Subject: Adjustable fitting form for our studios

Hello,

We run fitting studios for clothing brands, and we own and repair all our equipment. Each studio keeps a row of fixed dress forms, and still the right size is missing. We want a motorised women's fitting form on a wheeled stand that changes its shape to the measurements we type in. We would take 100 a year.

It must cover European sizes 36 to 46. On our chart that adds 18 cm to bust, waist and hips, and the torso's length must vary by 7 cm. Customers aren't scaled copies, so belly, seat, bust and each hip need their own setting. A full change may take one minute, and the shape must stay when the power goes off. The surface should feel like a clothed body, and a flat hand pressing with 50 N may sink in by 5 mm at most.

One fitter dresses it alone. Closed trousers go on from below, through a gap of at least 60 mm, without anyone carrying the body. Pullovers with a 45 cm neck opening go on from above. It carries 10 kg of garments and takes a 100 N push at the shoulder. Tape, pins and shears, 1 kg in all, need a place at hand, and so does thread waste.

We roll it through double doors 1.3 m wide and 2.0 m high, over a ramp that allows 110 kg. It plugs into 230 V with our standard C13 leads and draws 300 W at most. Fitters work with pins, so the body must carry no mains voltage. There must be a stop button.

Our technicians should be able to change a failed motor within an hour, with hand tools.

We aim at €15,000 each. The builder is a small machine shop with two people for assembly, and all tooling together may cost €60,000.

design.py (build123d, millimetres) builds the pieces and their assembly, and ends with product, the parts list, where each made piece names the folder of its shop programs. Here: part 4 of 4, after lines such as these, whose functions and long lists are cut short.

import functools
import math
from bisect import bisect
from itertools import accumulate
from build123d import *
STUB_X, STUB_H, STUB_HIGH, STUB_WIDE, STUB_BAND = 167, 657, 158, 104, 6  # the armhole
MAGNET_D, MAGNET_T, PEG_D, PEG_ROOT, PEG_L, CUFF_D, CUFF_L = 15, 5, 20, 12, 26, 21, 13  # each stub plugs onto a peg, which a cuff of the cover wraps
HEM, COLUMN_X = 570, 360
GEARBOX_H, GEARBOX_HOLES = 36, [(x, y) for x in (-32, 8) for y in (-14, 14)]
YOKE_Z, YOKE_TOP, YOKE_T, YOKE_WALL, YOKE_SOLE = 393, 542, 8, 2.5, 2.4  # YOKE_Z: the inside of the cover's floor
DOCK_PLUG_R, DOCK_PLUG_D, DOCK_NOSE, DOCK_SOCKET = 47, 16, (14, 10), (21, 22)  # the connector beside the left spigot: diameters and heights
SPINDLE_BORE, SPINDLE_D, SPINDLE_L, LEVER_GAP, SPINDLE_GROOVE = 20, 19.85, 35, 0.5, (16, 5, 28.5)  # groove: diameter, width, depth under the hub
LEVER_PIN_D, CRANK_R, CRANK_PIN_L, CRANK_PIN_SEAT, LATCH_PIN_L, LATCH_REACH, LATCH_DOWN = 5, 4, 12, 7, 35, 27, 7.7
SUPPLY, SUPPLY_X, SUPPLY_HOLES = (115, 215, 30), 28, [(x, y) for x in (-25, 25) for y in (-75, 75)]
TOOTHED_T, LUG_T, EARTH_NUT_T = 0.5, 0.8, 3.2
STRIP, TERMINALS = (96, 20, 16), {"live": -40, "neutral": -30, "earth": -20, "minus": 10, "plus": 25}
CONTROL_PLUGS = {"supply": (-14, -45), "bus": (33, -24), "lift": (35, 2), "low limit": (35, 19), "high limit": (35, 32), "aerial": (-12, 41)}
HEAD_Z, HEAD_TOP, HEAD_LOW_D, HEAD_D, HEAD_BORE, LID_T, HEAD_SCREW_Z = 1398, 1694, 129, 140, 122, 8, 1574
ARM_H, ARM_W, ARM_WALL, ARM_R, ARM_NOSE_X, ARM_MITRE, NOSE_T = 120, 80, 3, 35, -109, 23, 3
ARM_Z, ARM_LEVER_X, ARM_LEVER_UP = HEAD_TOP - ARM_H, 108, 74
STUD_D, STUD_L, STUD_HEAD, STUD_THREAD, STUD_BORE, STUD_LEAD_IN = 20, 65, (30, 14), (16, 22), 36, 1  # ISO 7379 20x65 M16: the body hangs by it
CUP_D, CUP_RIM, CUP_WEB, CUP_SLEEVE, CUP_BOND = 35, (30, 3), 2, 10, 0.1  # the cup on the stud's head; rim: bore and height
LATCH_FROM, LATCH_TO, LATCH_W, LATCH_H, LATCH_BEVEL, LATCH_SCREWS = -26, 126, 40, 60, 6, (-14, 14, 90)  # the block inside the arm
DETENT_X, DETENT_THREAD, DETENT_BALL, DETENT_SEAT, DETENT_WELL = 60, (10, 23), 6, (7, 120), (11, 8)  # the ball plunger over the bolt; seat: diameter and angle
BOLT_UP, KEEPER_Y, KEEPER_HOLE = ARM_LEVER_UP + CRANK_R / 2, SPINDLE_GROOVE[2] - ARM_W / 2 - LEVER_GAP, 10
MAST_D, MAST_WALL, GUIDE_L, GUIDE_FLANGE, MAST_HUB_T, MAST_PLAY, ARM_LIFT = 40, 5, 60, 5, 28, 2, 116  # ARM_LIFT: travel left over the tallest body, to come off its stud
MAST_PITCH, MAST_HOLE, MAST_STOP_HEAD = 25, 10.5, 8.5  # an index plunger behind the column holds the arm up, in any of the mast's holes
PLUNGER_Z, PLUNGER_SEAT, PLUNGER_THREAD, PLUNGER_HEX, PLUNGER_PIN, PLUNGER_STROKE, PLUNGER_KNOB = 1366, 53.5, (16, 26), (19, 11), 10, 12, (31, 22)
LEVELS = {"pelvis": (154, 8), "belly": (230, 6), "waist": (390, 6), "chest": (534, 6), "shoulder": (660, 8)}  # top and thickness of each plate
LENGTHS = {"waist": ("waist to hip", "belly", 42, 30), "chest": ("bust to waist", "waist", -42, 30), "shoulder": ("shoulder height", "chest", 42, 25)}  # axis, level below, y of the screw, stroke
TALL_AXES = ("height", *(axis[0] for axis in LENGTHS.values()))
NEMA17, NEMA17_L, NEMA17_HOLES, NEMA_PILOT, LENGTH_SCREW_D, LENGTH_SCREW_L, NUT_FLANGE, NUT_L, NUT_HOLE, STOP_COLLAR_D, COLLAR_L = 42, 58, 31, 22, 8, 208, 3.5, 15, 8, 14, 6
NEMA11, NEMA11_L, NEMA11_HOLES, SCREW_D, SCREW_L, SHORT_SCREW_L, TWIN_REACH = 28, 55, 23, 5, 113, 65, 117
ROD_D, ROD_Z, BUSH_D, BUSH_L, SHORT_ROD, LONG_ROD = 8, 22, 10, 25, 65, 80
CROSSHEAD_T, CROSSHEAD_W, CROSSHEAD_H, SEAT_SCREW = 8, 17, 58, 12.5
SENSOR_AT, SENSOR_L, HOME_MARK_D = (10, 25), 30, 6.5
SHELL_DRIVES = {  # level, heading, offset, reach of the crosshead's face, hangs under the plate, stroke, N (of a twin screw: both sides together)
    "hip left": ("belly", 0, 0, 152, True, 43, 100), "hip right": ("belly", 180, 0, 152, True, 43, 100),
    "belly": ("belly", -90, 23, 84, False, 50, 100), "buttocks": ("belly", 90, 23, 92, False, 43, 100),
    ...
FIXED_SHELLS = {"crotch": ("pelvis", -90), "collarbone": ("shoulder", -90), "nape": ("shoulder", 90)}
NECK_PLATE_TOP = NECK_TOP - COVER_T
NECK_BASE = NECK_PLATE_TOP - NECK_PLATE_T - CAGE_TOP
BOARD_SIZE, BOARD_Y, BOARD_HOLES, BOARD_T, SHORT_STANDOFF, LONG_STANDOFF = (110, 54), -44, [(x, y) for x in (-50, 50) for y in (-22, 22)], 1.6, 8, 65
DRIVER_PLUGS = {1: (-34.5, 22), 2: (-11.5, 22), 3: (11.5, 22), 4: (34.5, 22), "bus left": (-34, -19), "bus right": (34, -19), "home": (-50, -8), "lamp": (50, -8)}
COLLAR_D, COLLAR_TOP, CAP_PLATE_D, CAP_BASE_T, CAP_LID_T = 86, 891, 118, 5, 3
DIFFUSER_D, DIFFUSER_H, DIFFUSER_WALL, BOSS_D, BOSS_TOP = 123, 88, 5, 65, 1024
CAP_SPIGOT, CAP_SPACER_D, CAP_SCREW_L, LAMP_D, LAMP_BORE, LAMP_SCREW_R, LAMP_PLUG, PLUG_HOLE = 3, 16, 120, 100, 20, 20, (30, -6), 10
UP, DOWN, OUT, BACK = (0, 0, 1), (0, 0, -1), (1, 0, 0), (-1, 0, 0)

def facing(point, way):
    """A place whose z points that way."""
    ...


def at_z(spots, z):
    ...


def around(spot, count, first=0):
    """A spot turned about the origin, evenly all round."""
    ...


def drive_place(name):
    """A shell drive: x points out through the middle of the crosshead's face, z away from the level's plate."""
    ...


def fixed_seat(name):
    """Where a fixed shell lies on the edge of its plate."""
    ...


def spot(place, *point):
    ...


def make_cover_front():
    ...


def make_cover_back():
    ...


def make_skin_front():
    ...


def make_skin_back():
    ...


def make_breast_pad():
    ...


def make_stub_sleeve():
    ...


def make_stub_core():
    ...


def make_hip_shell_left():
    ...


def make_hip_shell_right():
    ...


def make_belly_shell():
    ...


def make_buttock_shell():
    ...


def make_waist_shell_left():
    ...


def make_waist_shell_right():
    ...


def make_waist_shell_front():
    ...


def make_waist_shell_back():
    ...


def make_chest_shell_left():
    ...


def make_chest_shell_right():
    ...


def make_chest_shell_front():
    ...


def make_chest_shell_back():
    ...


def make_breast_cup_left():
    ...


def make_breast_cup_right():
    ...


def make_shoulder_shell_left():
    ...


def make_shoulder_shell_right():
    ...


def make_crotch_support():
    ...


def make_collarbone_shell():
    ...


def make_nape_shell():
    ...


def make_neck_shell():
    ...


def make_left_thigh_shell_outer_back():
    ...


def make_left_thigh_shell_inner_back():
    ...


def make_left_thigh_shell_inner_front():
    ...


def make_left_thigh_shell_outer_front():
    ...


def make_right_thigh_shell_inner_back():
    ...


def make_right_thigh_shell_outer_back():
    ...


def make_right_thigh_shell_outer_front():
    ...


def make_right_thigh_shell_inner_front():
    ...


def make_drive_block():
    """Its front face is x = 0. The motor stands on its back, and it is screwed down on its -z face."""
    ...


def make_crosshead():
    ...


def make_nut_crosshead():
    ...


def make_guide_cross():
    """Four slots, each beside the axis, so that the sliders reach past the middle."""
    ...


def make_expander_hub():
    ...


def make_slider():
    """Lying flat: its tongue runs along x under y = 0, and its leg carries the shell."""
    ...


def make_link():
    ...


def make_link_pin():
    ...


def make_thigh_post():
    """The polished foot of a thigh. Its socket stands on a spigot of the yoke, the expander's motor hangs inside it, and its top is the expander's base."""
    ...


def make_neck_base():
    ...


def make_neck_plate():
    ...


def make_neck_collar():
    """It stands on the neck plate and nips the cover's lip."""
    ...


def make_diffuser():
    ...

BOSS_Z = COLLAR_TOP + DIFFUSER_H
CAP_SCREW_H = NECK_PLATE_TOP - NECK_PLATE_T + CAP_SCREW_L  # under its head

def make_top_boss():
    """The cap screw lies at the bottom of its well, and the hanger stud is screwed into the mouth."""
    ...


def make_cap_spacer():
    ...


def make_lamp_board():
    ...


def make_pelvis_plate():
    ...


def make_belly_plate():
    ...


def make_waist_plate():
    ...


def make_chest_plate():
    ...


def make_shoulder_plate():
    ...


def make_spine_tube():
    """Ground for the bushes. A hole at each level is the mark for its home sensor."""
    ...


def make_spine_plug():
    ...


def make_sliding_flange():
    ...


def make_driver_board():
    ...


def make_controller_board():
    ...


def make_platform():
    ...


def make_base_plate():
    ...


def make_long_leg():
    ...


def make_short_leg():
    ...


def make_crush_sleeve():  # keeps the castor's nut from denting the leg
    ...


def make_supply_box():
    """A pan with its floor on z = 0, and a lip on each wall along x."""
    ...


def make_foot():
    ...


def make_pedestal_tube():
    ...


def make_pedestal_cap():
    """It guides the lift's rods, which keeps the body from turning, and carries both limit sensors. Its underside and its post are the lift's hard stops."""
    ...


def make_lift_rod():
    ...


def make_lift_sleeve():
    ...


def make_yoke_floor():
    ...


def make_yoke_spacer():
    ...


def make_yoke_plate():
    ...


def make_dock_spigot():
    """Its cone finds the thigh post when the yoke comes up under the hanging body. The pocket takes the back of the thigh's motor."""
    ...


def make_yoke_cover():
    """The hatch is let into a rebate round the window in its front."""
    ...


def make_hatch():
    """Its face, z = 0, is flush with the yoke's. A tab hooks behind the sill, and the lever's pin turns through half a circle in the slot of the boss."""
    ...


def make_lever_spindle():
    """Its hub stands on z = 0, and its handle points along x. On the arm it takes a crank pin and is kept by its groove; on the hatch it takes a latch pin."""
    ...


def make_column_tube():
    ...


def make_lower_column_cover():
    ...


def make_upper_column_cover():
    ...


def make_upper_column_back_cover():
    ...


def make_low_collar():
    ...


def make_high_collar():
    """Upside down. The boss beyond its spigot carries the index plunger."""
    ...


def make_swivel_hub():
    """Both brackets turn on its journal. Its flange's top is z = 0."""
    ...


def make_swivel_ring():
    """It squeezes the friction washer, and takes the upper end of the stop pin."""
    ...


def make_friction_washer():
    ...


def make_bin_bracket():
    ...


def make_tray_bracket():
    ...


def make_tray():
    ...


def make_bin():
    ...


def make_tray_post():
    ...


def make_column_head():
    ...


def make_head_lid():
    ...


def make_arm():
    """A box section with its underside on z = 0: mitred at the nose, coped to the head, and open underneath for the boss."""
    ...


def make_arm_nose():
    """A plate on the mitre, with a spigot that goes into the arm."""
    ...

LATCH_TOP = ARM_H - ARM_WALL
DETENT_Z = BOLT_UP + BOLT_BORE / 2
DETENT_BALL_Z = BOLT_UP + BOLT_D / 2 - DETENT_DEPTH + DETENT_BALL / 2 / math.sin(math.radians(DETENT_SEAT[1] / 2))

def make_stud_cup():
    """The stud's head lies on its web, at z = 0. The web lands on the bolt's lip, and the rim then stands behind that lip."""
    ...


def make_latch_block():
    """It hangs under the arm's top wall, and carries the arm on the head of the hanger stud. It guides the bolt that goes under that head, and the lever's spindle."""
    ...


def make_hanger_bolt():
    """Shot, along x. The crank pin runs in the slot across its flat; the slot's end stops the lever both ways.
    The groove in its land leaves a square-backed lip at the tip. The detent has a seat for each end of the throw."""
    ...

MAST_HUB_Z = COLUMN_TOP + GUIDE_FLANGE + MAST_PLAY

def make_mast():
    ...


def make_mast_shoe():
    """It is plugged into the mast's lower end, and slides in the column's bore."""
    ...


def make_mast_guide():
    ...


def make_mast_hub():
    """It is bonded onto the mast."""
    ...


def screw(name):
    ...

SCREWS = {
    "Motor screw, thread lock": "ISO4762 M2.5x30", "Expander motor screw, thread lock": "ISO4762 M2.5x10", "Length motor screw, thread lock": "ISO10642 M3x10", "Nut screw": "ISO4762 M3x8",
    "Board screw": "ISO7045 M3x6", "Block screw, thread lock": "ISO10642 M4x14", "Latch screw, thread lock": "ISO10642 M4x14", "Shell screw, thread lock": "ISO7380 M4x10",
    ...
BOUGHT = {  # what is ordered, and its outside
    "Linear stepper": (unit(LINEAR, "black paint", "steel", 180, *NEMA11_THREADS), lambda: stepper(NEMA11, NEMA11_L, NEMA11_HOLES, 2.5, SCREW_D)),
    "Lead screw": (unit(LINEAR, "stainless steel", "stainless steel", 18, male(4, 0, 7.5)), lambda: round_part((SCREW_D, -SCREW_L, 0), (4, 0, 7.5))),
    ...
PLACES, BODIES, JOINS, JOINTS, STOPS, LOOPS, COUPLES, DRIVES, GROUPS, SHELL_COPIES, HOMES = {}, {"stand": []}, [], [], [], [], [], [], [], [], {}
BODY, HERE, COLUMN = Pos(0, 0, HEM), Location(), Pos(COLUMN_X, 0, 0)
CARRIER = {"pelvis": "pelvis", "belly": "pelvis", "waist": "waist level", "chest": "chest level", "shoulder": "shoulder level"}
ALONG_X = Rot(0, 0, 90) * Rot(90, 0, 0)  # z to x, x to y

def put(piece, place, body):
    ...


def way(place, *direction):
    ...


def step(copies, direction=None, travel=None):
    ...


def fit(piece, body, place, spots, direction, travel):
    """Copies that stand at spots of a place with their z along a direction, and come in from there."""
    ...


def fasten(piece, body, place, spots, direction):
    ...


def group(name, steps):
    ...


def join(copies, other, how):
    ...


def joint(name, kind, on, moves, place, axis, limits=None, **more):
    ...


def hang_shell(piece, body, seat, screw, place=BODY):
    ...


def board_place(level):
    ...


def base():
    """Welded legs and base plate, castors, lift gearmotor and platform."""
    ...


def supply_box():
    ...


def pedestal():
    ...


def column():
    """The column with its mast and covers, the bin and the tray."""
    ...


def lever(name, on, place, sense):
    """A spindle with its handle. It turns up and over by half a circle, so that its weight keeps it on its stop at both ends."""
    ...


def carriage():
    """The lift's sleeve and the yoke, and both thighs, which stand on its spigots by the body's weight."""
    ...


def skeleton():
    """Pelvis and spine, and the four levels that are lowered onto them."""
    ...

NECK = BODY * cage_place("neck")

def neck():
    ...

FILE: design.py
def shells():
    steps = [s for name, piece in (("crotch", "Crotch support"), ("collarbone", "Collarbone shell"), ("nape", "Nape shell")) for s in hang_shell(piece, CARRIER[FIXED_SHELLS[name][0]], BODY * fixed_seat(name), SEAT_SCREW)]
    for name in SHELL_DRIVES:
        zone, *side = name.split()
        piece = {"belly": "Belly shell", "buttocks": "Buttock shell"}.get(name) or f"{zone.capitalize()} {'cup' if zone == 'breast' else 'shell'} {side[0]}"
        steps += hang_shell(piece, name, BODY * drive_place(name), SEAT_SCREW)
        if zone == "shoulder":
            steps.append(fit("Arm magnet", name, BODY * Rot(0, 0, SHELL_DRIVES[name][1]), [(STUB_X + PEG_L - MAGNET_T, 0, STUB_H)], OUT, 12))
            join(steps[-1]["put"], piece + "-1", "glue")
    return steps


SKIN = ["Skin front-1", "Skin back-1", "Breast pad-1", "Cover front-1", "Cover back-1"]
LAMP = NECK * Pos(0, 0, COLLAR_TOP + CAP_SPIGOT + SHORT_STANDOFF - NECK_BASE)


def skin_and_cap():
    """Skin and cover lie stretched over the shells. The collar nips the cover's lip, and its hems hook under the thigh shells."""
    body, at = CARRIER["shoulder"], lambda h: NECK * Pos(0, 0, h - NECK_BASE)
    steps = [step(put(copy[:-2], BODY, body), (0, 1 if "back" in copy else -1, 0), 150) for copy in SKIN]
    JOINS.extend([[SKIN[0], SKIN[1], "glue"], [SKIN[3], SKIN[4], "sew"]])  # the seams open for service: concealed zips, bonded into the skin and sewn into the cover, are not drawn
    lamp_spots = around((LAMP_SCREW_R, 0), 3, 90)
    lamp = group("collar and lamp", [step(put("Neck collar", at(NECK_PLATE_TOP), body)), fit("Short standoff", body, LAMP, at_z(lamp_spots, -SHORT_STANDOFF), UP, 8),
                                     step(put("Lamp board", LAMP, body), UP, 10), fasten("Board screw", body, LAMP, at_z(lamp_spots, BOARD_T), UP)])
    stud, cup = put("Hanger stud", at(BOSS_TOP) * Rot(180, 0, 0), body), put("Stud cup", at(BOSS_TOP + STUD_L), body)
    join(cup, stud, "glue")  # epoxy; the body's weight presses the head onto the web
    steps += [step(lamp, UP, COLLAR_TOP + CAP_SPIGOT - NECK_PLATE_TOP + 2), step(put("Cap spacer", at(COLLAR_TOP + CAP_SPIGOT), body), UP, 20), step(put("Diffuser", at(COLLAR_TOP), body), UP, DIFFUSER_H),
              step(put("Top boss", at(BOSS_Z), body), UP, 10), fasten("Cap screw", body, at(CAP_SCREW_H), [(0, 0, 0)], UP),
              step(group("stud and cup", [step(stud), step(cup, DOWN, STUD_L + STUD_THREAD[1] + CUP_SLEEVE + 2)]), UP, STUD_THREAD[1] + 2)]
    join(stud, "Top boss-1", "glue")  # thread lock
    for k, name in enumerate(("shoulder left", "shoulder right")):
        place = BODY * Rot(0, 0, 180 * k) * Pos(STUB_X, 0, STUB_H)
        core, magnet, sleeve = put("Stub core", place, name), put("Arm magnet", place * Pos(PEG_L, 0, 0) * ALONG_X, name), put("Stub sleeve", place, name)
        JOINS.extend([[magnet, core, "glue"], [sleeve, core, "glue"], [magnet, f"Arm magnet-{k + 1}", "magnet"]])
        steps.append(step(group(f"{name} stub", [step(core), step(magnet, way(place, *BACK), PEG_L + MAGNET_T + 2), step(sleeve, way(place * Rot(0, 45, 0), *OUT), 130)]), way(place, *OUT), PEG_L + 5))
    return steps


def hanger(arm):
    """The block slides in from the nose with its bolt. Half a turn of the lever shoots the bolt under the stud's cup, and the crank then stands at dead centre.
    The detent is screwed down onto the greased bolt, and backed off by a sixth of a turn."""
    block_copy, bolt = put("Latch block", arm, "arm"), put("Hanger bolt", arm * Pos(2 * CRANK_R, 0, BOLT_UP), "hanger bolt")
    place = arm * Pos(ARM_LEVER_X, -ARM_W / 2 - LEVER_GAP, ARM_LEVER_UP) * Rot(90, 0, 0)
    spindle, steps = lever("hanger lever", "arm", place, 1)
    join(pin := put("Crank pin", crank := place * facing((CRANK_R, 0, CRANK_PIN_SEAT - SPINDLE_L), DOWN), "hanger lever"), spindle, "press")
    detent = [put("Detent body", arm * Pos(DETENT_X, 0, DETENT_Z), "arm"), put("Detent ball", ball := arm * Pos(DETENT_X, 0, DETENT_BALL_Z), "bolt detent")]
    joint("hanger bolt", "slide", "arm", "hanger bolt", arm * Pos(ARM_LEVER_X / 2, 0, BOLT_UP), BACK, [0, 2 * CRANK_R], holds_by=[detent[1], bolt])
    joint("bolt detent", "slide", "arm", "bolt detent", ball, UP, [0, round(DETENT_Z + DETENT_BALL / 2 - DETENT_BALL_Z, 1)])
    LOOPS.append({"between": ["hanger bolt", "hanger lever"], "type": "slot", "at": list(spot(crank, 0, 0, CRANK_PIN_L - 2)), "axis": [0, 1, 0], "along": list(UP)})
    STOPS.extend({"joint": "hanger lever", "at": end, "between": [pin, bolt]} for end in (0, 180))
    return [step(group("latch", [step(block_copy), step(bolt, OUT, LATCH_TO), step(detent, UP, LATCH_TOP - BOLT_UP)]), BACK, LATCH_TO - ARM_NOSE_X + ARM_H / 2),
            fasten("Latch screw, thread lock", "arm", arm, [(x, 0, ARM_H) for x in LATCH_SCREWS], UP),
            step(group("hanger lever", [*steps, step(pin, way(place, *DOWN), CRANK_PIN_L)]), way(place, *UP), SPINDLE_L + CRANK_PIN_L),
            fit("Keeper screw, thread lock", "arm", arm, [(ARM_LEVER_X, KEEPER_Y, LATCH_TOP - LATCH_H)], DOWN, ARM_H)]


def overhead_arm():
    """It lies on the hanger stud by its own weight, and rides up with it on the mast."""
    at, arm_place = lambda z: COLUMN * Pos(0, 0, z), Pos(0, 0, ARM_Z)
    hub, head, lid = put("Mast hub", at(MAST_HUB_Z), "arm"), put("Column head", at(HEAD_Z), "arm"), put("Head lid", at(HEAD_TOP), "arm")
    arm, nose = put("Arm", arm_place, "arm"), put("Arm nose", arm_place, "arm")
    JOINS.extend([[hub, "Mast-1", "glue"], [arm, head, "weld"], [lid, head, "glue"], [lid, "Mast-1", "glue"]])  # epoxy; TIG weld, ground flush
    join(nose, arm, "glue")  # a bead of MS polymer, which lets go to serve the latch
    STOPS.append({"joint": "arm rise", "at": -MAST_PLAY, "between": [hub, "Mast guide-1"]})
    head_group = group("head and arm", [step(head), step(arm, BACK, 30), *hanger(arm_place), step(nose, BACK, ARM_H)])
    return [step(head_group, UP, HEAD_TOP - HEAD_Z + 2), step(hub, UP, HEAD_TOP - MAST_HUB_Z + 2), fasten("Head screw", "arm", at(HEAD_SCREW_Z), [(HEAD_D / 2, 0, 0)], OUT), step(lid, UP, 10)]


ORDER = [*base(), *supply_box(), *pedestal(), *column(), *carriage(), *skeleton(), *neck(), *shells(), *skin_and_cap(), *overhead_arm()]


# ---------------------------------------------------------------- cables
# Rails: 230 V from the fused, switched inlet to the supply. 24 V 12.5 A from the supply to the controller, where it divides into
#   24 V logic (1 A fuse: sensors, lamp, relay coil, and a 3.3 V 1 A converter on the controller and each driver board) and 24 V motors (10 A fuse, through the relay).
# The stop button lies in the relay's coil circuit, by the stop core of the bus cable: it cuts every motor, and the logic stays on.
# The bus cable (motor and logic rails, CAN, stop) runs from the controller up the pedestal to the dock's plug, on from the dock's socket, and from driver board to driver board.
# The stop button is wired to the back of the dock's plug, so that it and the lift still work while the body hangs. The body's drivers are off when the dock parts.
# Lift: H-bridge (limited to 3 A) and Hall inputs on the controller, by the lift cable; both limit sensors on inputs of their own.
# Steppers (1.4 A at most): one 1.5 A channel each, as CHANNELS lists, by a ten-core cable that also serves the encoder and the home sensor of a shell drive.
# The home sensors of the three length axes plug into the board of their own level, the lamp into the shoulder board.
# No motor has a brake, as every screw locks itself: the steppers are switched off between moves. The only fan is the supply's own.
# Earth: the inlet's lead lies under the first nut of the box's stud; those of the supply and of the base plate, which is the box's lid, under the second.
#   One screw hole of the controller and of each driver board is plated to 0 V. That earths the 24 V and every level, and drains the cover's static by the neck collar.
# Cables are threaded through glands and sleeves before their contacts are clicked into the plugs. The plugs are not drawn
CHANNELS = {"pelvis": ("thigh right girth", "hip right", "hip left", "thigh left girth"), "belly": ("belly", "waist to hip", "bust to waist", "buttocks"),
            "waist": ("waist sides", "waist front", "chest sides", "waist back"), "chest": ("breast right", "chest back", "chest front", "breast left"),
            "shoulder": ("shoulder left", "neck girth", "shoulder height", "shoulder right")}
BUS_D, MOTOR_CABLE_D, LEAD_D, WIRE_D = 6, 3.5, 2, 2.4
WAYS = {  # points along the way of each cable, from the floor; the cable ties are not drawn
    "live": [(-257, -95, 91)],
    "neutral": [(-259, -84, 92)],
    "inlet earth": [(-316, -56, 77)],
    "supply earth": [(-316, -53, 70), (-267, -96, 90)],
    "frame earth": [(-343, -6, 68), (-340, 12, 82), (-322, 4, 95), (-326, -28, 92), (-312, -49, 96)],
    "plus": [(-234, -82, 91)],
    "minus": [(-239, -83, 98)],
    "lift": [(-266, 51, 90), (-207, 42, 91), (-159, 44, 101), (-119, 50, 84), (-89, 50, 83), (-46, 51, 77), (-46, 56, 42), (-81, 55, 40), (-86, 37, 80)],
    "trunk": [(-262, 39, 95), (-201, 52, 99), (-155, 73, 92), (-120, 75, 83), (-102, 75, 83), (-87, 75, 83), (-19, 60, 68), (21, 22, 68), (23, 0, 104), (23, 0, 135), (22, 0, 477), (23, 0, 510), (48, 0, 527), (74, 0, 509), (74, 0, 452), (108, 0, 421), (142, 0, 460)],
    "body bus": [(147, 0, 582), (144, 1, 690), (134, -45, 745), (66, -61, 765)],
    "high limit": [(-273, 86, 83), (-250, 92, 93), (-150, 103, 93), (-120, 101, 83), (-86, 101, 83), (-5, 74, 78), (29, 7, 76), (21, -2, 98), (19, -2, 137), (20, -4, 487), (20, -3, 512), (12, 4, 528), (-3, 10, 530)],
    "low limit": [(-267, 76, 90), (-210, 88, 96), (-150, 97, 92), (-120, 99, 84), (-86, 98, 83), (-21, 74, 80), (19, 22, 85), (20, 4, 105), (20, 4, 136), (19, 9, 175), (3, 19, 215), (-14, 14, 255), (-21, -2, 292), (-20, -8, 470), (-18, -8, 488)],
    "stop": [(104, 45, 477), (135, 32, 482), (147, 9, 503)],
    "bus to waist": [(37, -60, 766), (55, -47, 738), (77, -29, 740), (87, -23, 763), (69, -38, 799), (56, -47, 817), (48, -58, 852), (40, -62, 867)],
    "bus to chest": [(-57, -53, 859), (-87, -39, 879), (-67, -35, 950), (-64, -34, 971), (-63, -35, 1011), (-62, -40, 1054), (-57, -42, 1100), (-61, -33, 1129), (-69, -21, 1155), (-73, -22, 1177), (-67, -31, 1190), (-46, -53, 1194)],
    "bus to shoulder": [(34, -49, 1194), (19, -6, 1194), (-13, -4, 1189), (-31, -50, 1189)],
    "thigh right girth": [(-83, 0, 574), (-80, 0, 593), (-76, 0, 598), (-58, 0, 605), (-51, 0, 615), (-57, 4, 718), (-51, -4, 746), (-40, -16, 747)],
    "hip right": [(-41, 4, 760), (-19, -15, 750)],
    "thigh left girth": [(83, 0, 574), (80, 0, 593), (76, 0, 598), (58, 0, 605), (51, 0, 615), (58, 4, 719), (51, -4, 747), (40, -16, 748)],
    "belly": [(69, -34, 798), (61, -32, 765)],
    "waist to hip": [(40, 14, 748), (22, -14, 755)],
    "bust to waist": [(52, -38, 904), (69, -27, 879), (71, -31, 789), (51, -10, 773)],
    "buttocks": [(-73, -33, 802), (-60, -28, 765)],
    "waist sides": [(-22, -17, 876)],
    "waist front": [(47, 8, 989), (56, -1, 984), (62, -22, 975), (63, -35, 963), (58, -42, 948), (40, -37, 925), (42, -10, 885), (28, -14, 872), (16, -19, 875)],
    "chest sides": [(-16, -13, 1065), (-35, -36, 1043), (-46, -36, 1016), (-42, -44, 995), (-45, -45, 988), (-61, -39, 975), (-66, -40, 963), (-64, -38, 952), (-59, -37, 941), (-43, -24, 917), (-39, -12, 901), (-36, -7, 891), (-29, -11, 868), (-17, -19, 868)],
    "waist back": [(-62, -41, 957), (-74, -34, 899), (-57, -28, 868)],
    "breast right": [(-44, 8, 1179), (-37, -11, 1186)],
    "chest back": [(-49, 2, 1139), (-55, 11, 1156), (-49, 5, 1180), (-36, -8, 1194), (-26, -14, 1194), (-19, -19, 1189)],
    "chest front": [(49, -7, 1189)],
    "breast left": [(114, -16, 1179)],
    "shoulder left": [(42, 30, 1258), (24, 19, 1254), (40, -18, 1253), (66, -36, 1231), (60, -28, 1201), (43, -24, 1199)],
    "neck girth": [(3, 11, 1271), (24, 8, 1249), (42, -6, 1243), (61, -27, 1241), (68, -33, 1234), (71, -34, 1227), (71, -30, 1217), (61, -14, 1208), (50, -7, 1206), (27, -10, 1200), (15, -19, 1203)],
    "shoulder height": [(24, 28, 1026), (43, -14, 1034), (50, -42, 1062), (56, -41, 1113), (57, -18, 1144)],
    "shoulder right": [(-64, -35, 1241), (-66, -37, 1209), (-48, -28, 1195)],
    "waist to hip home": [(92, 0, 886), (78, -22, 878)],
    "bust to waist home": [(110, 40, 1090), (106, 30, 1109), (75, 15, 1114), (45, 13, 1135), (33, 3, 1162), (-22, -35, 1191), (-43, -48, 1183)],
    "shoulder height home": [(84, -25, 1201)],
    "lamp": [(-65, -42, 1196), (-74, -32, 1220), (-62, -39, 1249), (0, -42, 1290), (17, -27, 1316), (19.5, -25, 1332), (19.5, -25, 1345), (19.5, -25, 1464), (19.5, -25, 1471.5), (15.5, -26.0, 1486.0), (6.5, -27.5, 1490.0), (-3.0, -29.5, 1485.5)]}
CROSSINGS = {"trunk": 15, "bus to waist": 7, "bus to chest": 5, "bus to shoulder": 3, "bust to waist": 3, "chest sides": 3, "shoulder height": 6}  # the first point that moves with the far end
CABLES = []


def place_of(copy):
    piece, _, number = copy.rpartition("-")
    return PLACES[piece][int(number) - 1]


def end(copy, point, direction):
    """Where a cable leaves a copy, and which way."""
    return next(body for body, copies in BODIES.items() if copy in copies), Vector(spot(place_of(copy), *point)), Vector(way(place_of(copy), *direction))


def cable(name, d, start, finish, colour="black", via=()):
    points = [start[1], *map(Vector, WAYS.get(name, via)), finish[1]]
    ways = [start[2], *[(b - p).normalized() + (p - a).normalized() for a, p, b in zip(points, points[1:], points[2:])], -finish[2]]
    bodies = [(start, finish)[k >= CROSSINGS.get(name, 1)][0] for k in range(len(points))]
    CABLES.append({"name": name, "d": d, "finish": f"{colour} rubber", "through": [[b, [round(v, 2) for v in p], [round(v, 3) for v in w.normalized()]] for b, p, w in zip(bodies, points, ways)]})


def driver_plug(level, plug):
    board = next(f"Driver board-{k}" for k, place in enumerate(PLACES["Driver board"], 1) if place == board_place(level))
    return end(board, (*DRIVER_PLUGS[plug], BOARD_T), UP)


def control_plug(plug):
    return end("Controller board-1", (*CONTROL_PLUGS[plug], BOARD_T), UP)


def terminal(name):
    return end("Power supply-1", (TERMINALS[name], (STRIP[1] - SUPPLY[1]) / 2, STRIP[2]), UP)


def stepper_of(axis):
    return next(d["by"][0] for d in DRIVES if d["joint"] == axis)


def socket(axis):
    """The plug at the back of an axis' stepper; an angled one where there is no room beside it."""
    motor = stepper_of(axis)
    side, length = (NEMA17, NEMA17_L) if motor.startswith("Length") else (NEMA11, NEMA11_L)
    if axis.startswith("thigh"):
        return end(motor, (side / 2, 0, 5 - length), (0.5, 0, 1))
    angled = axis.endswith(("girth", "sides")) or axis.startswith("hip") or axis == "shoulder height"
    return end(motor, (side / 2 - 3, 0, 1 - length), DOWN) if angled else end(motor, (side / 2, 0, 5 - length), OUT)


def tail(sensor):
    return end(sensor, (0, 0, -SENSOR_L), DOWN)


def wiring():
    lugs = [end(f"Earth lug-{k}", (4 * x, 4 * y, LUG_T / 2), (x, y, 0.5)) for k, (x, y) in enumerate(((1, 0), (0, -1), (-1, 0), (1, 0)), 1)]
    for name, x, colour in (("live", 10, "brown"), ("neutral", -10, "blue")):
        cable(name, WIRE_D, end("Mains inlet-1", (x, 0, -28), DOWN), terminal(name), colour)
    cable("inlet earth", WIRE_D, end("Mains inlet-1", (0, 6, -28), DOWN), lugs[0], "green")
    cable("supply earth", WIRE_D, lugs[1], terminal("earth"), "green")
    cable("frame earth", WIRE_D, lugs[2], lugs[3], "green")
    for name, aside, colour in (("plus", -2.5, "red"), ("minus", 2.5, "black")):
        cable(name, WIRE_D + 0.6, terminal(name), end("Controller board-1", (CONTROL_PLUGS["supply"][0] + aside, CONTROL_PLUGS["supply"][1], BOARD_T + 3), (0, -1, 0)), colour)
    cable("aerial", 1.2, end("Aerial-1", (0, 0, -8), DOWN), control_plug("aerial"))
    cable("lift", 5, control_plug("lift"), end("Lift gearmotor-1", (-80, 15.5, -GEARBOX_H / 2), (0, 1, 0)))
    cable("trunk", BUS_D, control_plug("bus"), end("Dock plug-1", (0, -2, -2 * YOKE_T), DOWN), "grey")
    cable("body bus", BUS_D, end("Dock socket-1", (0, 0, DOCK_SOCKET[1]), UP), driver_plug("pelvis", "bus right"), "grey")
    for k, name in enumerate(("high limit", "low limit"), 1):
        cable(name, LEAD_D, control_plug(name), tail(f"Limit sensor-{k}"))
    cable("stop", MOTOR_CABLE_D, end("Stop button-1", (-10.5, 0, -26), BACK), end("Dock plug-1", (0, 4.5, -2 * YOKE_T), DOWN), "yellow")
    for lower, upper, plugs in zip(LEVELS, list(LEVELS)[1:], (("bus left", "bus right"), ("bus left", "bus left"), ("bus right", "bus left"), ("bus right", "bus right"))):
        cable(f"bus to {upper}", BUS_D, driver_plug(lower, plugs[0]), driver_plug(upper, plugs[1]), "grey")
    for level, axes in CHANNELS.items():
        for channel, axis in enumerate(axes, 1):
            cable(axis, MOTOR_CABLE_D, socket(axis), driver_plug(level, channel))
    for axis, sensor in HOMES.items():
        if axis not in TALL_AXES:
            motor = stepper_of(axis)
            cable(f"{axis} home", LEAD_D, tail(sensor), end(motor, (NEMA11 / 2 - 1.5, 6, 5 - NEMA11_L), (0, 1, 0)), via=[spot(place_of(motor), NEMA11 / 2 - 2, ROD_Z, 16 - NEMA11_L)])
    for level, (axis, *_) in LENGTHS.items():
        cable(f"{axis} home", LEAD_D, tail(HOMES[axis]), driver_plug(level, "home"))
    cable("lamp", MOTOR_CABLE_D, driver_plug("shoulder", "lamp"), end("Lamp board-1", (*LAMP_PLUG, BOARD_T), UP))


wiring()


ALU, SHEET_ALU, STAINLESS, STEEL, ACETAL = "aluminium 6061-T6", "aluminium 5052-H32", "stainless steel 304", "mild steel S235", "acetal (POM)"
MADE = {  # material and finish: pieces
    ("fabric", "#e4e0e2 fabric"): ["Cover front", "Cover back", "Stub sleeve"],
    ("silicone", "#e6d8d2 rubber"): ["Skin front", "Skin back", "Breast pad"],
    ("foam", "#e4e0e2 foam"): ["Stub core"],
    ("PA12", "#e4e0e2 plastic"): sorted({copy.rpartition("-")[0] for copy in SHELL_COPIES}),
    (ALU, "aluminium"): ["Drive block", "Crosshead", "Nut crosshead", "Expander hub", "Slider", "Neck base", "Neck plate", "Cap spacer", "Pelvis plate", "Belly plate", "Waist plate", "Chest plate", "Shoulder plate",
                         "Sliding flange", "Yoke floor", "Yoke spacer", "Crush sleeve", "Mast", "Mast hub", "Latch block", "Dock spigot"],
    (ALU, "chrome"): ["Thigh post", "Neck collar", "Top boss", "Foot", "Yoke plate"],
    (ALU, "#c4c4cc paint"): ["Column head", "Head lid"],
    (ALU, "#18181a paint"): ["Lift sleeve", "Low collar", "High collar", "Swivel hub", "Swivel ring", "Arm"],
    ("PA12", "#18181a paint"): ["Arm nose"],
    ("PA12", "#202022 paint"): ["Hatch"],
    (SHEET_ALU, "#8e8e90 paint"): ["Platform"],
    (SHEET_ALU, "#121214 paint"): ["Tray"],
    ("aluminium 1050-H14", "#121214 paint"): ["Bin"],
    (STAINLESS, "stainless steel"): ["Link pin", "Spine tube", "Spine plug", "Lift rod", "Hanger bolt", "Stud cup"],
    ("brass C260", "brass"): ["Link"],
    (STAINLESS, "chrome"): ["Pedestal tube", "Column tube", "Bin bracket", "Lever spindle"],
    (STEEL, "#505054 paint"): ["Long leg", "Short leg", "Base plate"],
    (STEEL, "#121214 paint"): ["Tray bracket"],
    ("galvanised steel DX51D", "zinc steel"): ["Supply box"],
    (ACETAL, "white plastic"): ["Guide cross", "Pedestal cap", "Mast guide", "Mast shoe"],
    (ACETAL, "#121214 plastic"): ["Tray post"],
    ("ABS", "#202022 plastic"): ["Yoke cover"],
    ("ABS", "#0c0c0e plastic"): ["Lower column cover", "Upper column cover", "Upper column back cover"],
    ("acrylic", "#f4f6ff plastic"): ["Diffuser"],
    ("felt", "black felt"): ["Friction washer"],
    ("FR4", "green plastic"): ["Driver board", "Controller board", "Lamp board"]}
PIECES = {name: {"folder": name.lower().replace(" ", "_"), "material": material, "finish": finish} for (material, finish), names in MADE.items() for name in names}
PIECES |= {name: entry for name, (entry, _) in BOUGHT.items()} | {name: {"bought": size} for name, size in SCREWS.items()}


def copies(name, shape=None):
    shape = shape or (screw(SCREWS[name]) if name in SCREWS else BOUGHT[name][1]())
    return [place * shape for place in PLACES[name]]


CUSTOMER = [
    {"neck girth": 0.8, "shoulder left": 8, "shoulder right": 8, "thigh left girth": 6, "hip left": 10, "hip right": 10},
    {"belly": 9, "buttocks": 9, "waist front": 9, "waist back": 8, "waist sides": 9},
    {"chest front": 8, "chest back": 8, "chest sides": 9, "breast left": 9, "breast right": 9},
    {"waist to hip": 4, "bust to waist": 3, "shoulder height": 3}]
HANGING = 6 * MAST_PITCH


def pressed_aside():
    """The stretch cover gives way to each shell that moves out under it, and the silicone skin to the resting thigh as the body grows longer."""
    halves = lambda copy: ("front",) if any(word in copy for word in ("front", "Belly", "Breast", "Crotch")) else ("back",) if "back" in copy or "Buttock" in copy else ("front", "back")
    covered = [[f"Cover {half}-1", copy] for copy in SHELL_COPIES if copy not in BODIES[CARRIER["shoulder"]] and "Neck" not in copy for half in halves(copy)]
    return covered + [["Skin back-1", f"Right thigh shell {side} back-1"] for side in ("inner", "outer")]


if __name__ == "__main__":
    assembly = Compound(children=[
        *copies("Skin front", make_skin_front()),  # Skin front
        *copies("Skin back", make_skin_back()),  # Skin back
        *copies("Breast pad", make_breast_pad()),  # Breast pad
        *copies("Cover front", make_cover_front()),  # Cover front
        *copies("Cover back", make_cover_back()),  # Cover back
        *copies("Long leg", make_long_leg()),  # Long leg
        *copies("Short leg", make_short_leg()),  # Short leg
        *copies("Base plate", make_base_plate()),  # Base plate
        *copies("Crush sleeve", make_crush_sleeve()),  # Crush sleeve
        *copies("Platform", make_platform()),  # Platform
        *copies("Supply box", make_supply_box()),  # Supply box
        *copies("Controller board", make_controller_board()),  # Controller board
        *copies("Lift rod", make_lift_rod()),  # Lift rod

        *copies("Pedestal cap", make_pedestal_cap()),  # Pedestal cap
        *copies("Foot", make_foot()),  # Foot
        *copies("Pedestal tube", make_pedestal_tube()),  # Pedestal tube
        *copies("Column tube", make_column_tube()),  # Column tube
        *copies("Low collar", make_low_collar()),  # Low collar
        *copies("Swivel hub", make_swivel_hub()),  # Swivel hub
        *copies("Swivel ring", make_swivel_ring()),  # Swivel ring
        *copies("High collar", make_high_collar()),  # High collar
        *copies("Friction washer", make_friction_washer()),  # Friction washer
        *copies("Bin bracket", make_bin_bracket()),  # Bin bracket
        *copies("Tray bracket", make_tray_bracket()),  # Tray bracket
        *copies("Bin", make_bin()),  # Bin
        *copies("Tray", make_tray()),  # Tray
        *copies("Tray post", make_tray_post()),  # Tray post
        *copies("Lower column cover", make_lower_column_cover()),  # Lower column cover
        *copies("Upper column cover", make_upper_column_cover()),  # Upper column cover
        *copies("Lift sleeve", make_lift_sleeve()),  # Lift sleeve
        *copies("Yoke cover", make_yoke_cover()),  # Yoke cover
        *copies("Hatch", make_hatch()),  # Hatch
        *copies("Yoke floor", make_yoke_floor()),  # Yoke floor
        *copies("Yoke spacer", make_yoke_spacer()),  # Yoke spacer
        *copies("Yoke plate", make_yoke_plate()),  # Yoke plate
        *copies("Thigh post", make_thigh_post()),  # Thigh post
        *copies("Expander hub", make_expander_hub()),  # Expander hub
        *copies("Guide cross", make_guide_cross()),  # Guide cross
        *copies("Slider", make_slider()),  # Slider
        *copies("Link", make_link()),  # Link
        *copies("Link pin", make_link_pin()),  # Link pin
        *copies("Left thigh shell outer back", make_left_thigh_shell_outer_back()),  # Left thigh shell outer back
        *copies("Left thigh shell inner back", make_left_thigh_shell_inner_back()),  # Left thigh shell inner back
        *copies("Left thigh shell inner front", make_left_thigh_shell_inner_front()),  # Left thigh shell inner front
        *copies("Left thigh shell outer front", make_left_thigh_shell_outer_front()),  # Left thigh shell outer front
        *copies("Right thigh shell inner back", make_right_thigh_shell_inner_back()),  # Right thigh shell inner back
        *copies("Right thigh shell outer back", make_right_thigh_shell_outer_back()),  # Right thigh shell outer back
        *copies("Right thigh shell outer front", make_right_thigh_shell_outer_front()),  # Right thigh shell outer front
        *copies("Right thigh shell inner front", make_right_thigh_shell_inner_front()),  # Right thigh shell inner front
        *copies("Pelvis plate", make_pelvis_plate()),  # Pelvis plate
        *copies("Spine plug", make_spine_plug()),  # Spine plug
        *copies("Spine tube", make_spine_tube()),  # Spine tube
        *copies("Driver board", make_driver_board()),  # Driver board
        *copies("Belly plate", make_belly_plate()),  # Belly plate
        *copies("Drive block", make_drive_block()),  # Drive block
        *copies("Crosshead", make_crosshead()),  # Crosshead
        *copies("Waist plate", make_waist_plate()),  # Waist plate
        *copies("Nut crosshead", make_nut_crosshead()),  # Nut crosshead
        *copies("Sliding flange", make_sliding_flange()),  # Sliding flange
        *copies("Chest plate", make_chest_plate()),  # Chest plate
        *copies("Shoulder plate", make_shoulder_plate()),  # Shoulder plate
        *copies("Neck base", make_neck_base()),  # Neck base
        *copies("Neck plate", make_neck_plate()),  # Neck plate
        *copies("Neck shell", make_neck_shell()),  # Neck shell
        *copies("Crotch support", make_crotch_support()),  # Crotch support
        *copies("Collarbone shell", make_collarbone_shell()),  # Collarbone shell
        *copies("Nape shell", make_nape_shell()),  # Nape shell
        *copies("Hip shell left", make_hip_shell_left()),  # Hip shell left
        *copies("Hip shell right", make_hip_shell_right()),  # Hip shell right
        *copies("Belly shell", make_belly_shell()),  # Belly shell
        *copies("Buttock shell", make_buttock_shell()),  # Buttock shell
        *copies("Waist shell left", make_waist_shell_left()),  # Waist shell left
        *copies("Waist shell right", make_waist_shell_right()),  # Waist shell right
        *copies("Waist shell front", make_waist_shell_front()),  # Waist shell front
        *copies("Waist shell back", make_waist_shell_back()),  # Waist shell back
        *copies("Chest shell left", make_chest_shell_left()),  # Chest shell left
        *copies("Chest shell right", make_chest_shell_right()),  # Chest shell right
        *copies("Chest shell front", make_chest_shell_front()),  # Chest shell front
        *copies("Chest shell back", make_chest_shell_back()),  # Chest shell back
        *copies("Breast cup left", make_breast_cup_left()),  # Breast cup left
        *copies("Breast cup right", make_breast_cup_right()),  # Breast cup right
        *copies("Shoulder shell left", make_shoulder_shell_left()),  # Shoulder shell left
        *copies("Shoulder shell right", make_shoulder_shell_right()),  # Shoulder shell right
        *copies("Neck collar", make_neck_collar()),  # Neck collar
        *copies("Lamp board", make_lamp_board()),  # Lamp board
        *copies("Cap spacer", make_cap_spacer()),  # Cap spacer
        *copies("Diffuser", make_diffuser()),  # Diffuser
        *copies("Top boss", make_top_boss()),  # Top boss
        *copies("Stub core", make_stub_core()),  # Stub core
        *copies("Stub sleeve", make_stub_sleeve()),  # Stub sleeve
        *copies("Mast", make_mast()),  # Mast
        *copies("Mast hub", make_mast_hub()),  # Mast hub
        *copies("Mast guide", make_mast_guide()),  # Mast guide
        *copies("Column head", make_column_head()),  # Column head
        *copies("Arm", make_arm()),  # Arm
        *copies("Arm nose", make_arm_nose()),  # Arm nose
        *copies("Head lid", make_head_lid()),  # Head lid
        *copies("Mast shoe", make_mast_shoe()),  # Mast shoe
        *copies("Latch block", make_latch_block()),  # Latch block
        *copies("Hanger bolt", make_hanger_bolt()),  # Hanger bolt
        *copies("Stud cup", make_stud_cup()),  # Stud cup
        *copies("Lever spindle", make_lever_spindle()),  # Lever spindle
        *copies("Dock spigot", make_dock_spigot()),  # Dock spigot
        *copies("Upper column back cover", make_upper_column_back_cover()),  # Upper column back cover
        *copies("Castor fork"),  # Castor fork
        *copies("Castor wheel"),  # Castor wheel
        *copies("Castor nut"),  # Castor nut
        *copies("Leg cap"),  # Leg cap
        *copies("Platform pad"),  # Platform pad
        *copies("Lift gearmotor"),  # Lift gearmotor
        *copies("Gearmotor shaft"),  # Gearmotor shaft
        *copies("Gearbox screw, thread lock"),  # Gearbox screw, thread lock
        *copies("Clinch standoff"),  # Clinch standoff
        *copies("Cable gland"),  # Cable gland
        *copies("Gland nut"),  # Gland nut
        *copies("Aerial"),  # Aerial
        *copies("Aerial nut"),  # Aerial nut
        *copies("Mains inlet"),  # Mains inlet
        *copies("Tapping screw"),  # Tapping screw
        *copies("Earth screw"),  # Earth screw
        *copies("Earth washer"),  # Earth washer
        *copies("Earth lug"),  # Earth lug
        *copies("Earth nut"),  # Earth nut
        *copies("Board screw"),  # Board screw
        *copies("Power supply"),  # Power supply
        *copies("Box screw"),  # Box screw
        *copies("Lift screw"),  # Lift screw
        *copies("Lift nut"),  # Lift nut
        *copies("Lower rod screw, thread lock"),  # Lower rod screw, thread lock
        *copies("Limit sensor"),  # Limit sensor
        *copies("Sensor nut"),  # Sensor nut
        *copies("Bearing outer ring"),  # Bearing outer ring
        *copies("Bearing inner ring"),  # Bearing inner ring
        *copies("Foot sleeve"),  # Foot sleeve
        *copies("Circlip"),  # Circlip
        *copies("Retainer washer"),  # Retainer washer
        *copies("Retainer screw"),  # Retainer screw
        *copies("Tube screw"),  # Tube screw
        *copies("Foot washer"),  # Foot washer
        *copies("Foot screw"),  # Foot screw
        *copies("Swivel pin"),  # Swivel pin
        *copies("Post screw"),  # Post screw
        *copies("Set screw"),  # Set screw
        *copies("Sleeve bush"),  # Sleeve bush
        *copies("Wiper ring"),  # Wiper ring
        *copies("Stop button"),  # Stop button
        *copies("Button nut"),  # Button nut
        *copies("Sleeve screw"),  # Sleeve screw
        *copies("Linear stepper"),  # Linear stepper
        *copies("Lead screw"),  # Lead screw
        *copies("Motor screw, thread lock"),  # Motor screw, thread lock
        *copies("Limiter"),  # Limiter
        *copies("Pillar"),  # Pillar
        *copies("Shell screw, thread lock"),  # Shell screw, thread lock
        *copies("Post sleeve"),  # Post sleeve
        *copies("Tie screw"),  # Tie screw
        *copies("Cover screw"),  # Cover screw
        *copies("Upper rod screw, thread lock"),  # Upper rod screw, thread lock
        *copies("Snap bush"),  # Snap bush
        *copies("Spine cap"),  # Spine cap
        *copies("Spine screw"),  # Spine screw
        *copies("Short standoff"),  # Short standoff
        *copies("Cage screw"),  # Cage screw
        *copies("Length stepper"),  # Length stepper
        *copies("Length screw"),  # Length screw
        *copies("Length motor screw, thread lock"),  # Length motor screw, thread lock
        *copies("Stop collar"),  # Stop collar
        *copies("Collar screw, thread lock"),  # Collar screw, thread lock
        *copies("Rod bush"),  # Rod bush
        *copies("Home sensor"),  # Home sensor
        *copies("Long pushrod"),  # Long pushrod
        *copies("Block screw, thread lock"),  # Block screw, thread lock
        *copies("Plate screw"),  # Plate screw
        *copies("Length nut"),  # Length nut
        *copies("Nut screw"),  # Nut screw
        *copies("Side stepper"),  # Side stepper
        *copies("Twin screw"),  # Twin screw
        *copies("Short pushrod"),  # Short pushrod
        *copies("Twin nut"),  # Twin nut
        *copies("Spine bush"),  # Spine bush
        *copies("Long standoff"),  # Long standoff
        *copies("Expander motor screw, thread lock"),  # Expander motor screw, thread lock
        *copies("Neck pillar"),  # Neck pillar
        *copies("Lamp conduit"),  # Lamp conduit
        *copies("Arm magnet"),  # Arm magnet
        *copies("Cap screw"),  # Cap screw
        *copies("Guide screw"),  # Guide screw
        *copies("Latch screw, thread lock"),  # Latch screw, thread lock
        *copies("Keeper screw, thread lock"),  # Keeper screw, thread lock
        *copies("Stop screw, thread lock"),  # Stop screw, thread lock
        *copies("Shoe screw"),  # Shoe screw
        *copies("Short lead screw"),  # Short lead screw
        *copies("Lever handle"),  # Lever handle
        *copies("Crank pin"),  # Crank pin
        *copies("Latch pin"),  # Latch pin
        *copies("Hanger stud"),  # Hanger stud
        *copies("Detent body"),  # Detent body
        *copies("Detent ball"),  # Detent ball
        *copies("Plunger body"),  # Plunger body
        *copies("Plunger pin"),  # Plunger pin
        *copies("Dock plug"),  # Dock plug
        *copies("Dock socket"),  # Dock socket
        *copies("Dock nut"),  # Dock nut
        *copies("Guide washer"),  # Guide washer
        *copies("Head screw"),  # Head screw
    ])
    product = {
        "name": "Shape-shifting robotic fitting mannequin", "yearly": 100, "pieces": PIECES, "bodies": BODIES, "joins": JOINS, "joints": JOINTS, "stops": STOPS, "loops": LOOPS, "couples": COUPLES, "drives": DRIVES,
        "followers": [{"joint": "arm rise", "between": ["Latch block-1", "Hanger stud-1"], "toward": -1}, {"joint": "bolt detent", "between": ["Detent ball-1", "Hanger bolt-1"], "toward": -1}],
        "tools": [{"on": "Shoulder plate-1", "at": [0, 0, HEM + LEVELS["shoulder"][0]], "payload_kg": 10}],  # garments, which hang on the shoulder shells
        "bends": pressed_aside(), "cables": CABLES, "order": GROUPS + ORDER,
        "carries": [{"on": ["Shoulder shell left-1", "Shoulder shell right-1"], "newtons": 100}],
        "show": [{"light": True, "seconds": 0.3}, {"move": {"height": HANGING}, "seconds": 0.9}, {"move": {"mast lock": PLUNGER_STROKE, "hanger lever": 180}, "seconds": 0.4},
                 {"move": {"height": 0, "dock": HANGING, "bin swivel": -30, "tray swivel": 40}, "seconds": 1}, {"move": {"height": HANGING, "dock": 0}, "seconds": 0.8},
                 {"move": {"mast lock": 0, "hanger lever": 0}, "seconds": 0.4}, {"move": {"height": 0}, "seconds": 0.8},
                 *[{"move": zone, "seconds": 0.5} for zone in CUSTOMER]],
        "spec": {"grams": 90000,
                 "volts": 230, "watts": 300, "loads": [{"on": "Shoulder shell left-1", "newtons": 100, "way": [0, 1, 0]}]}}
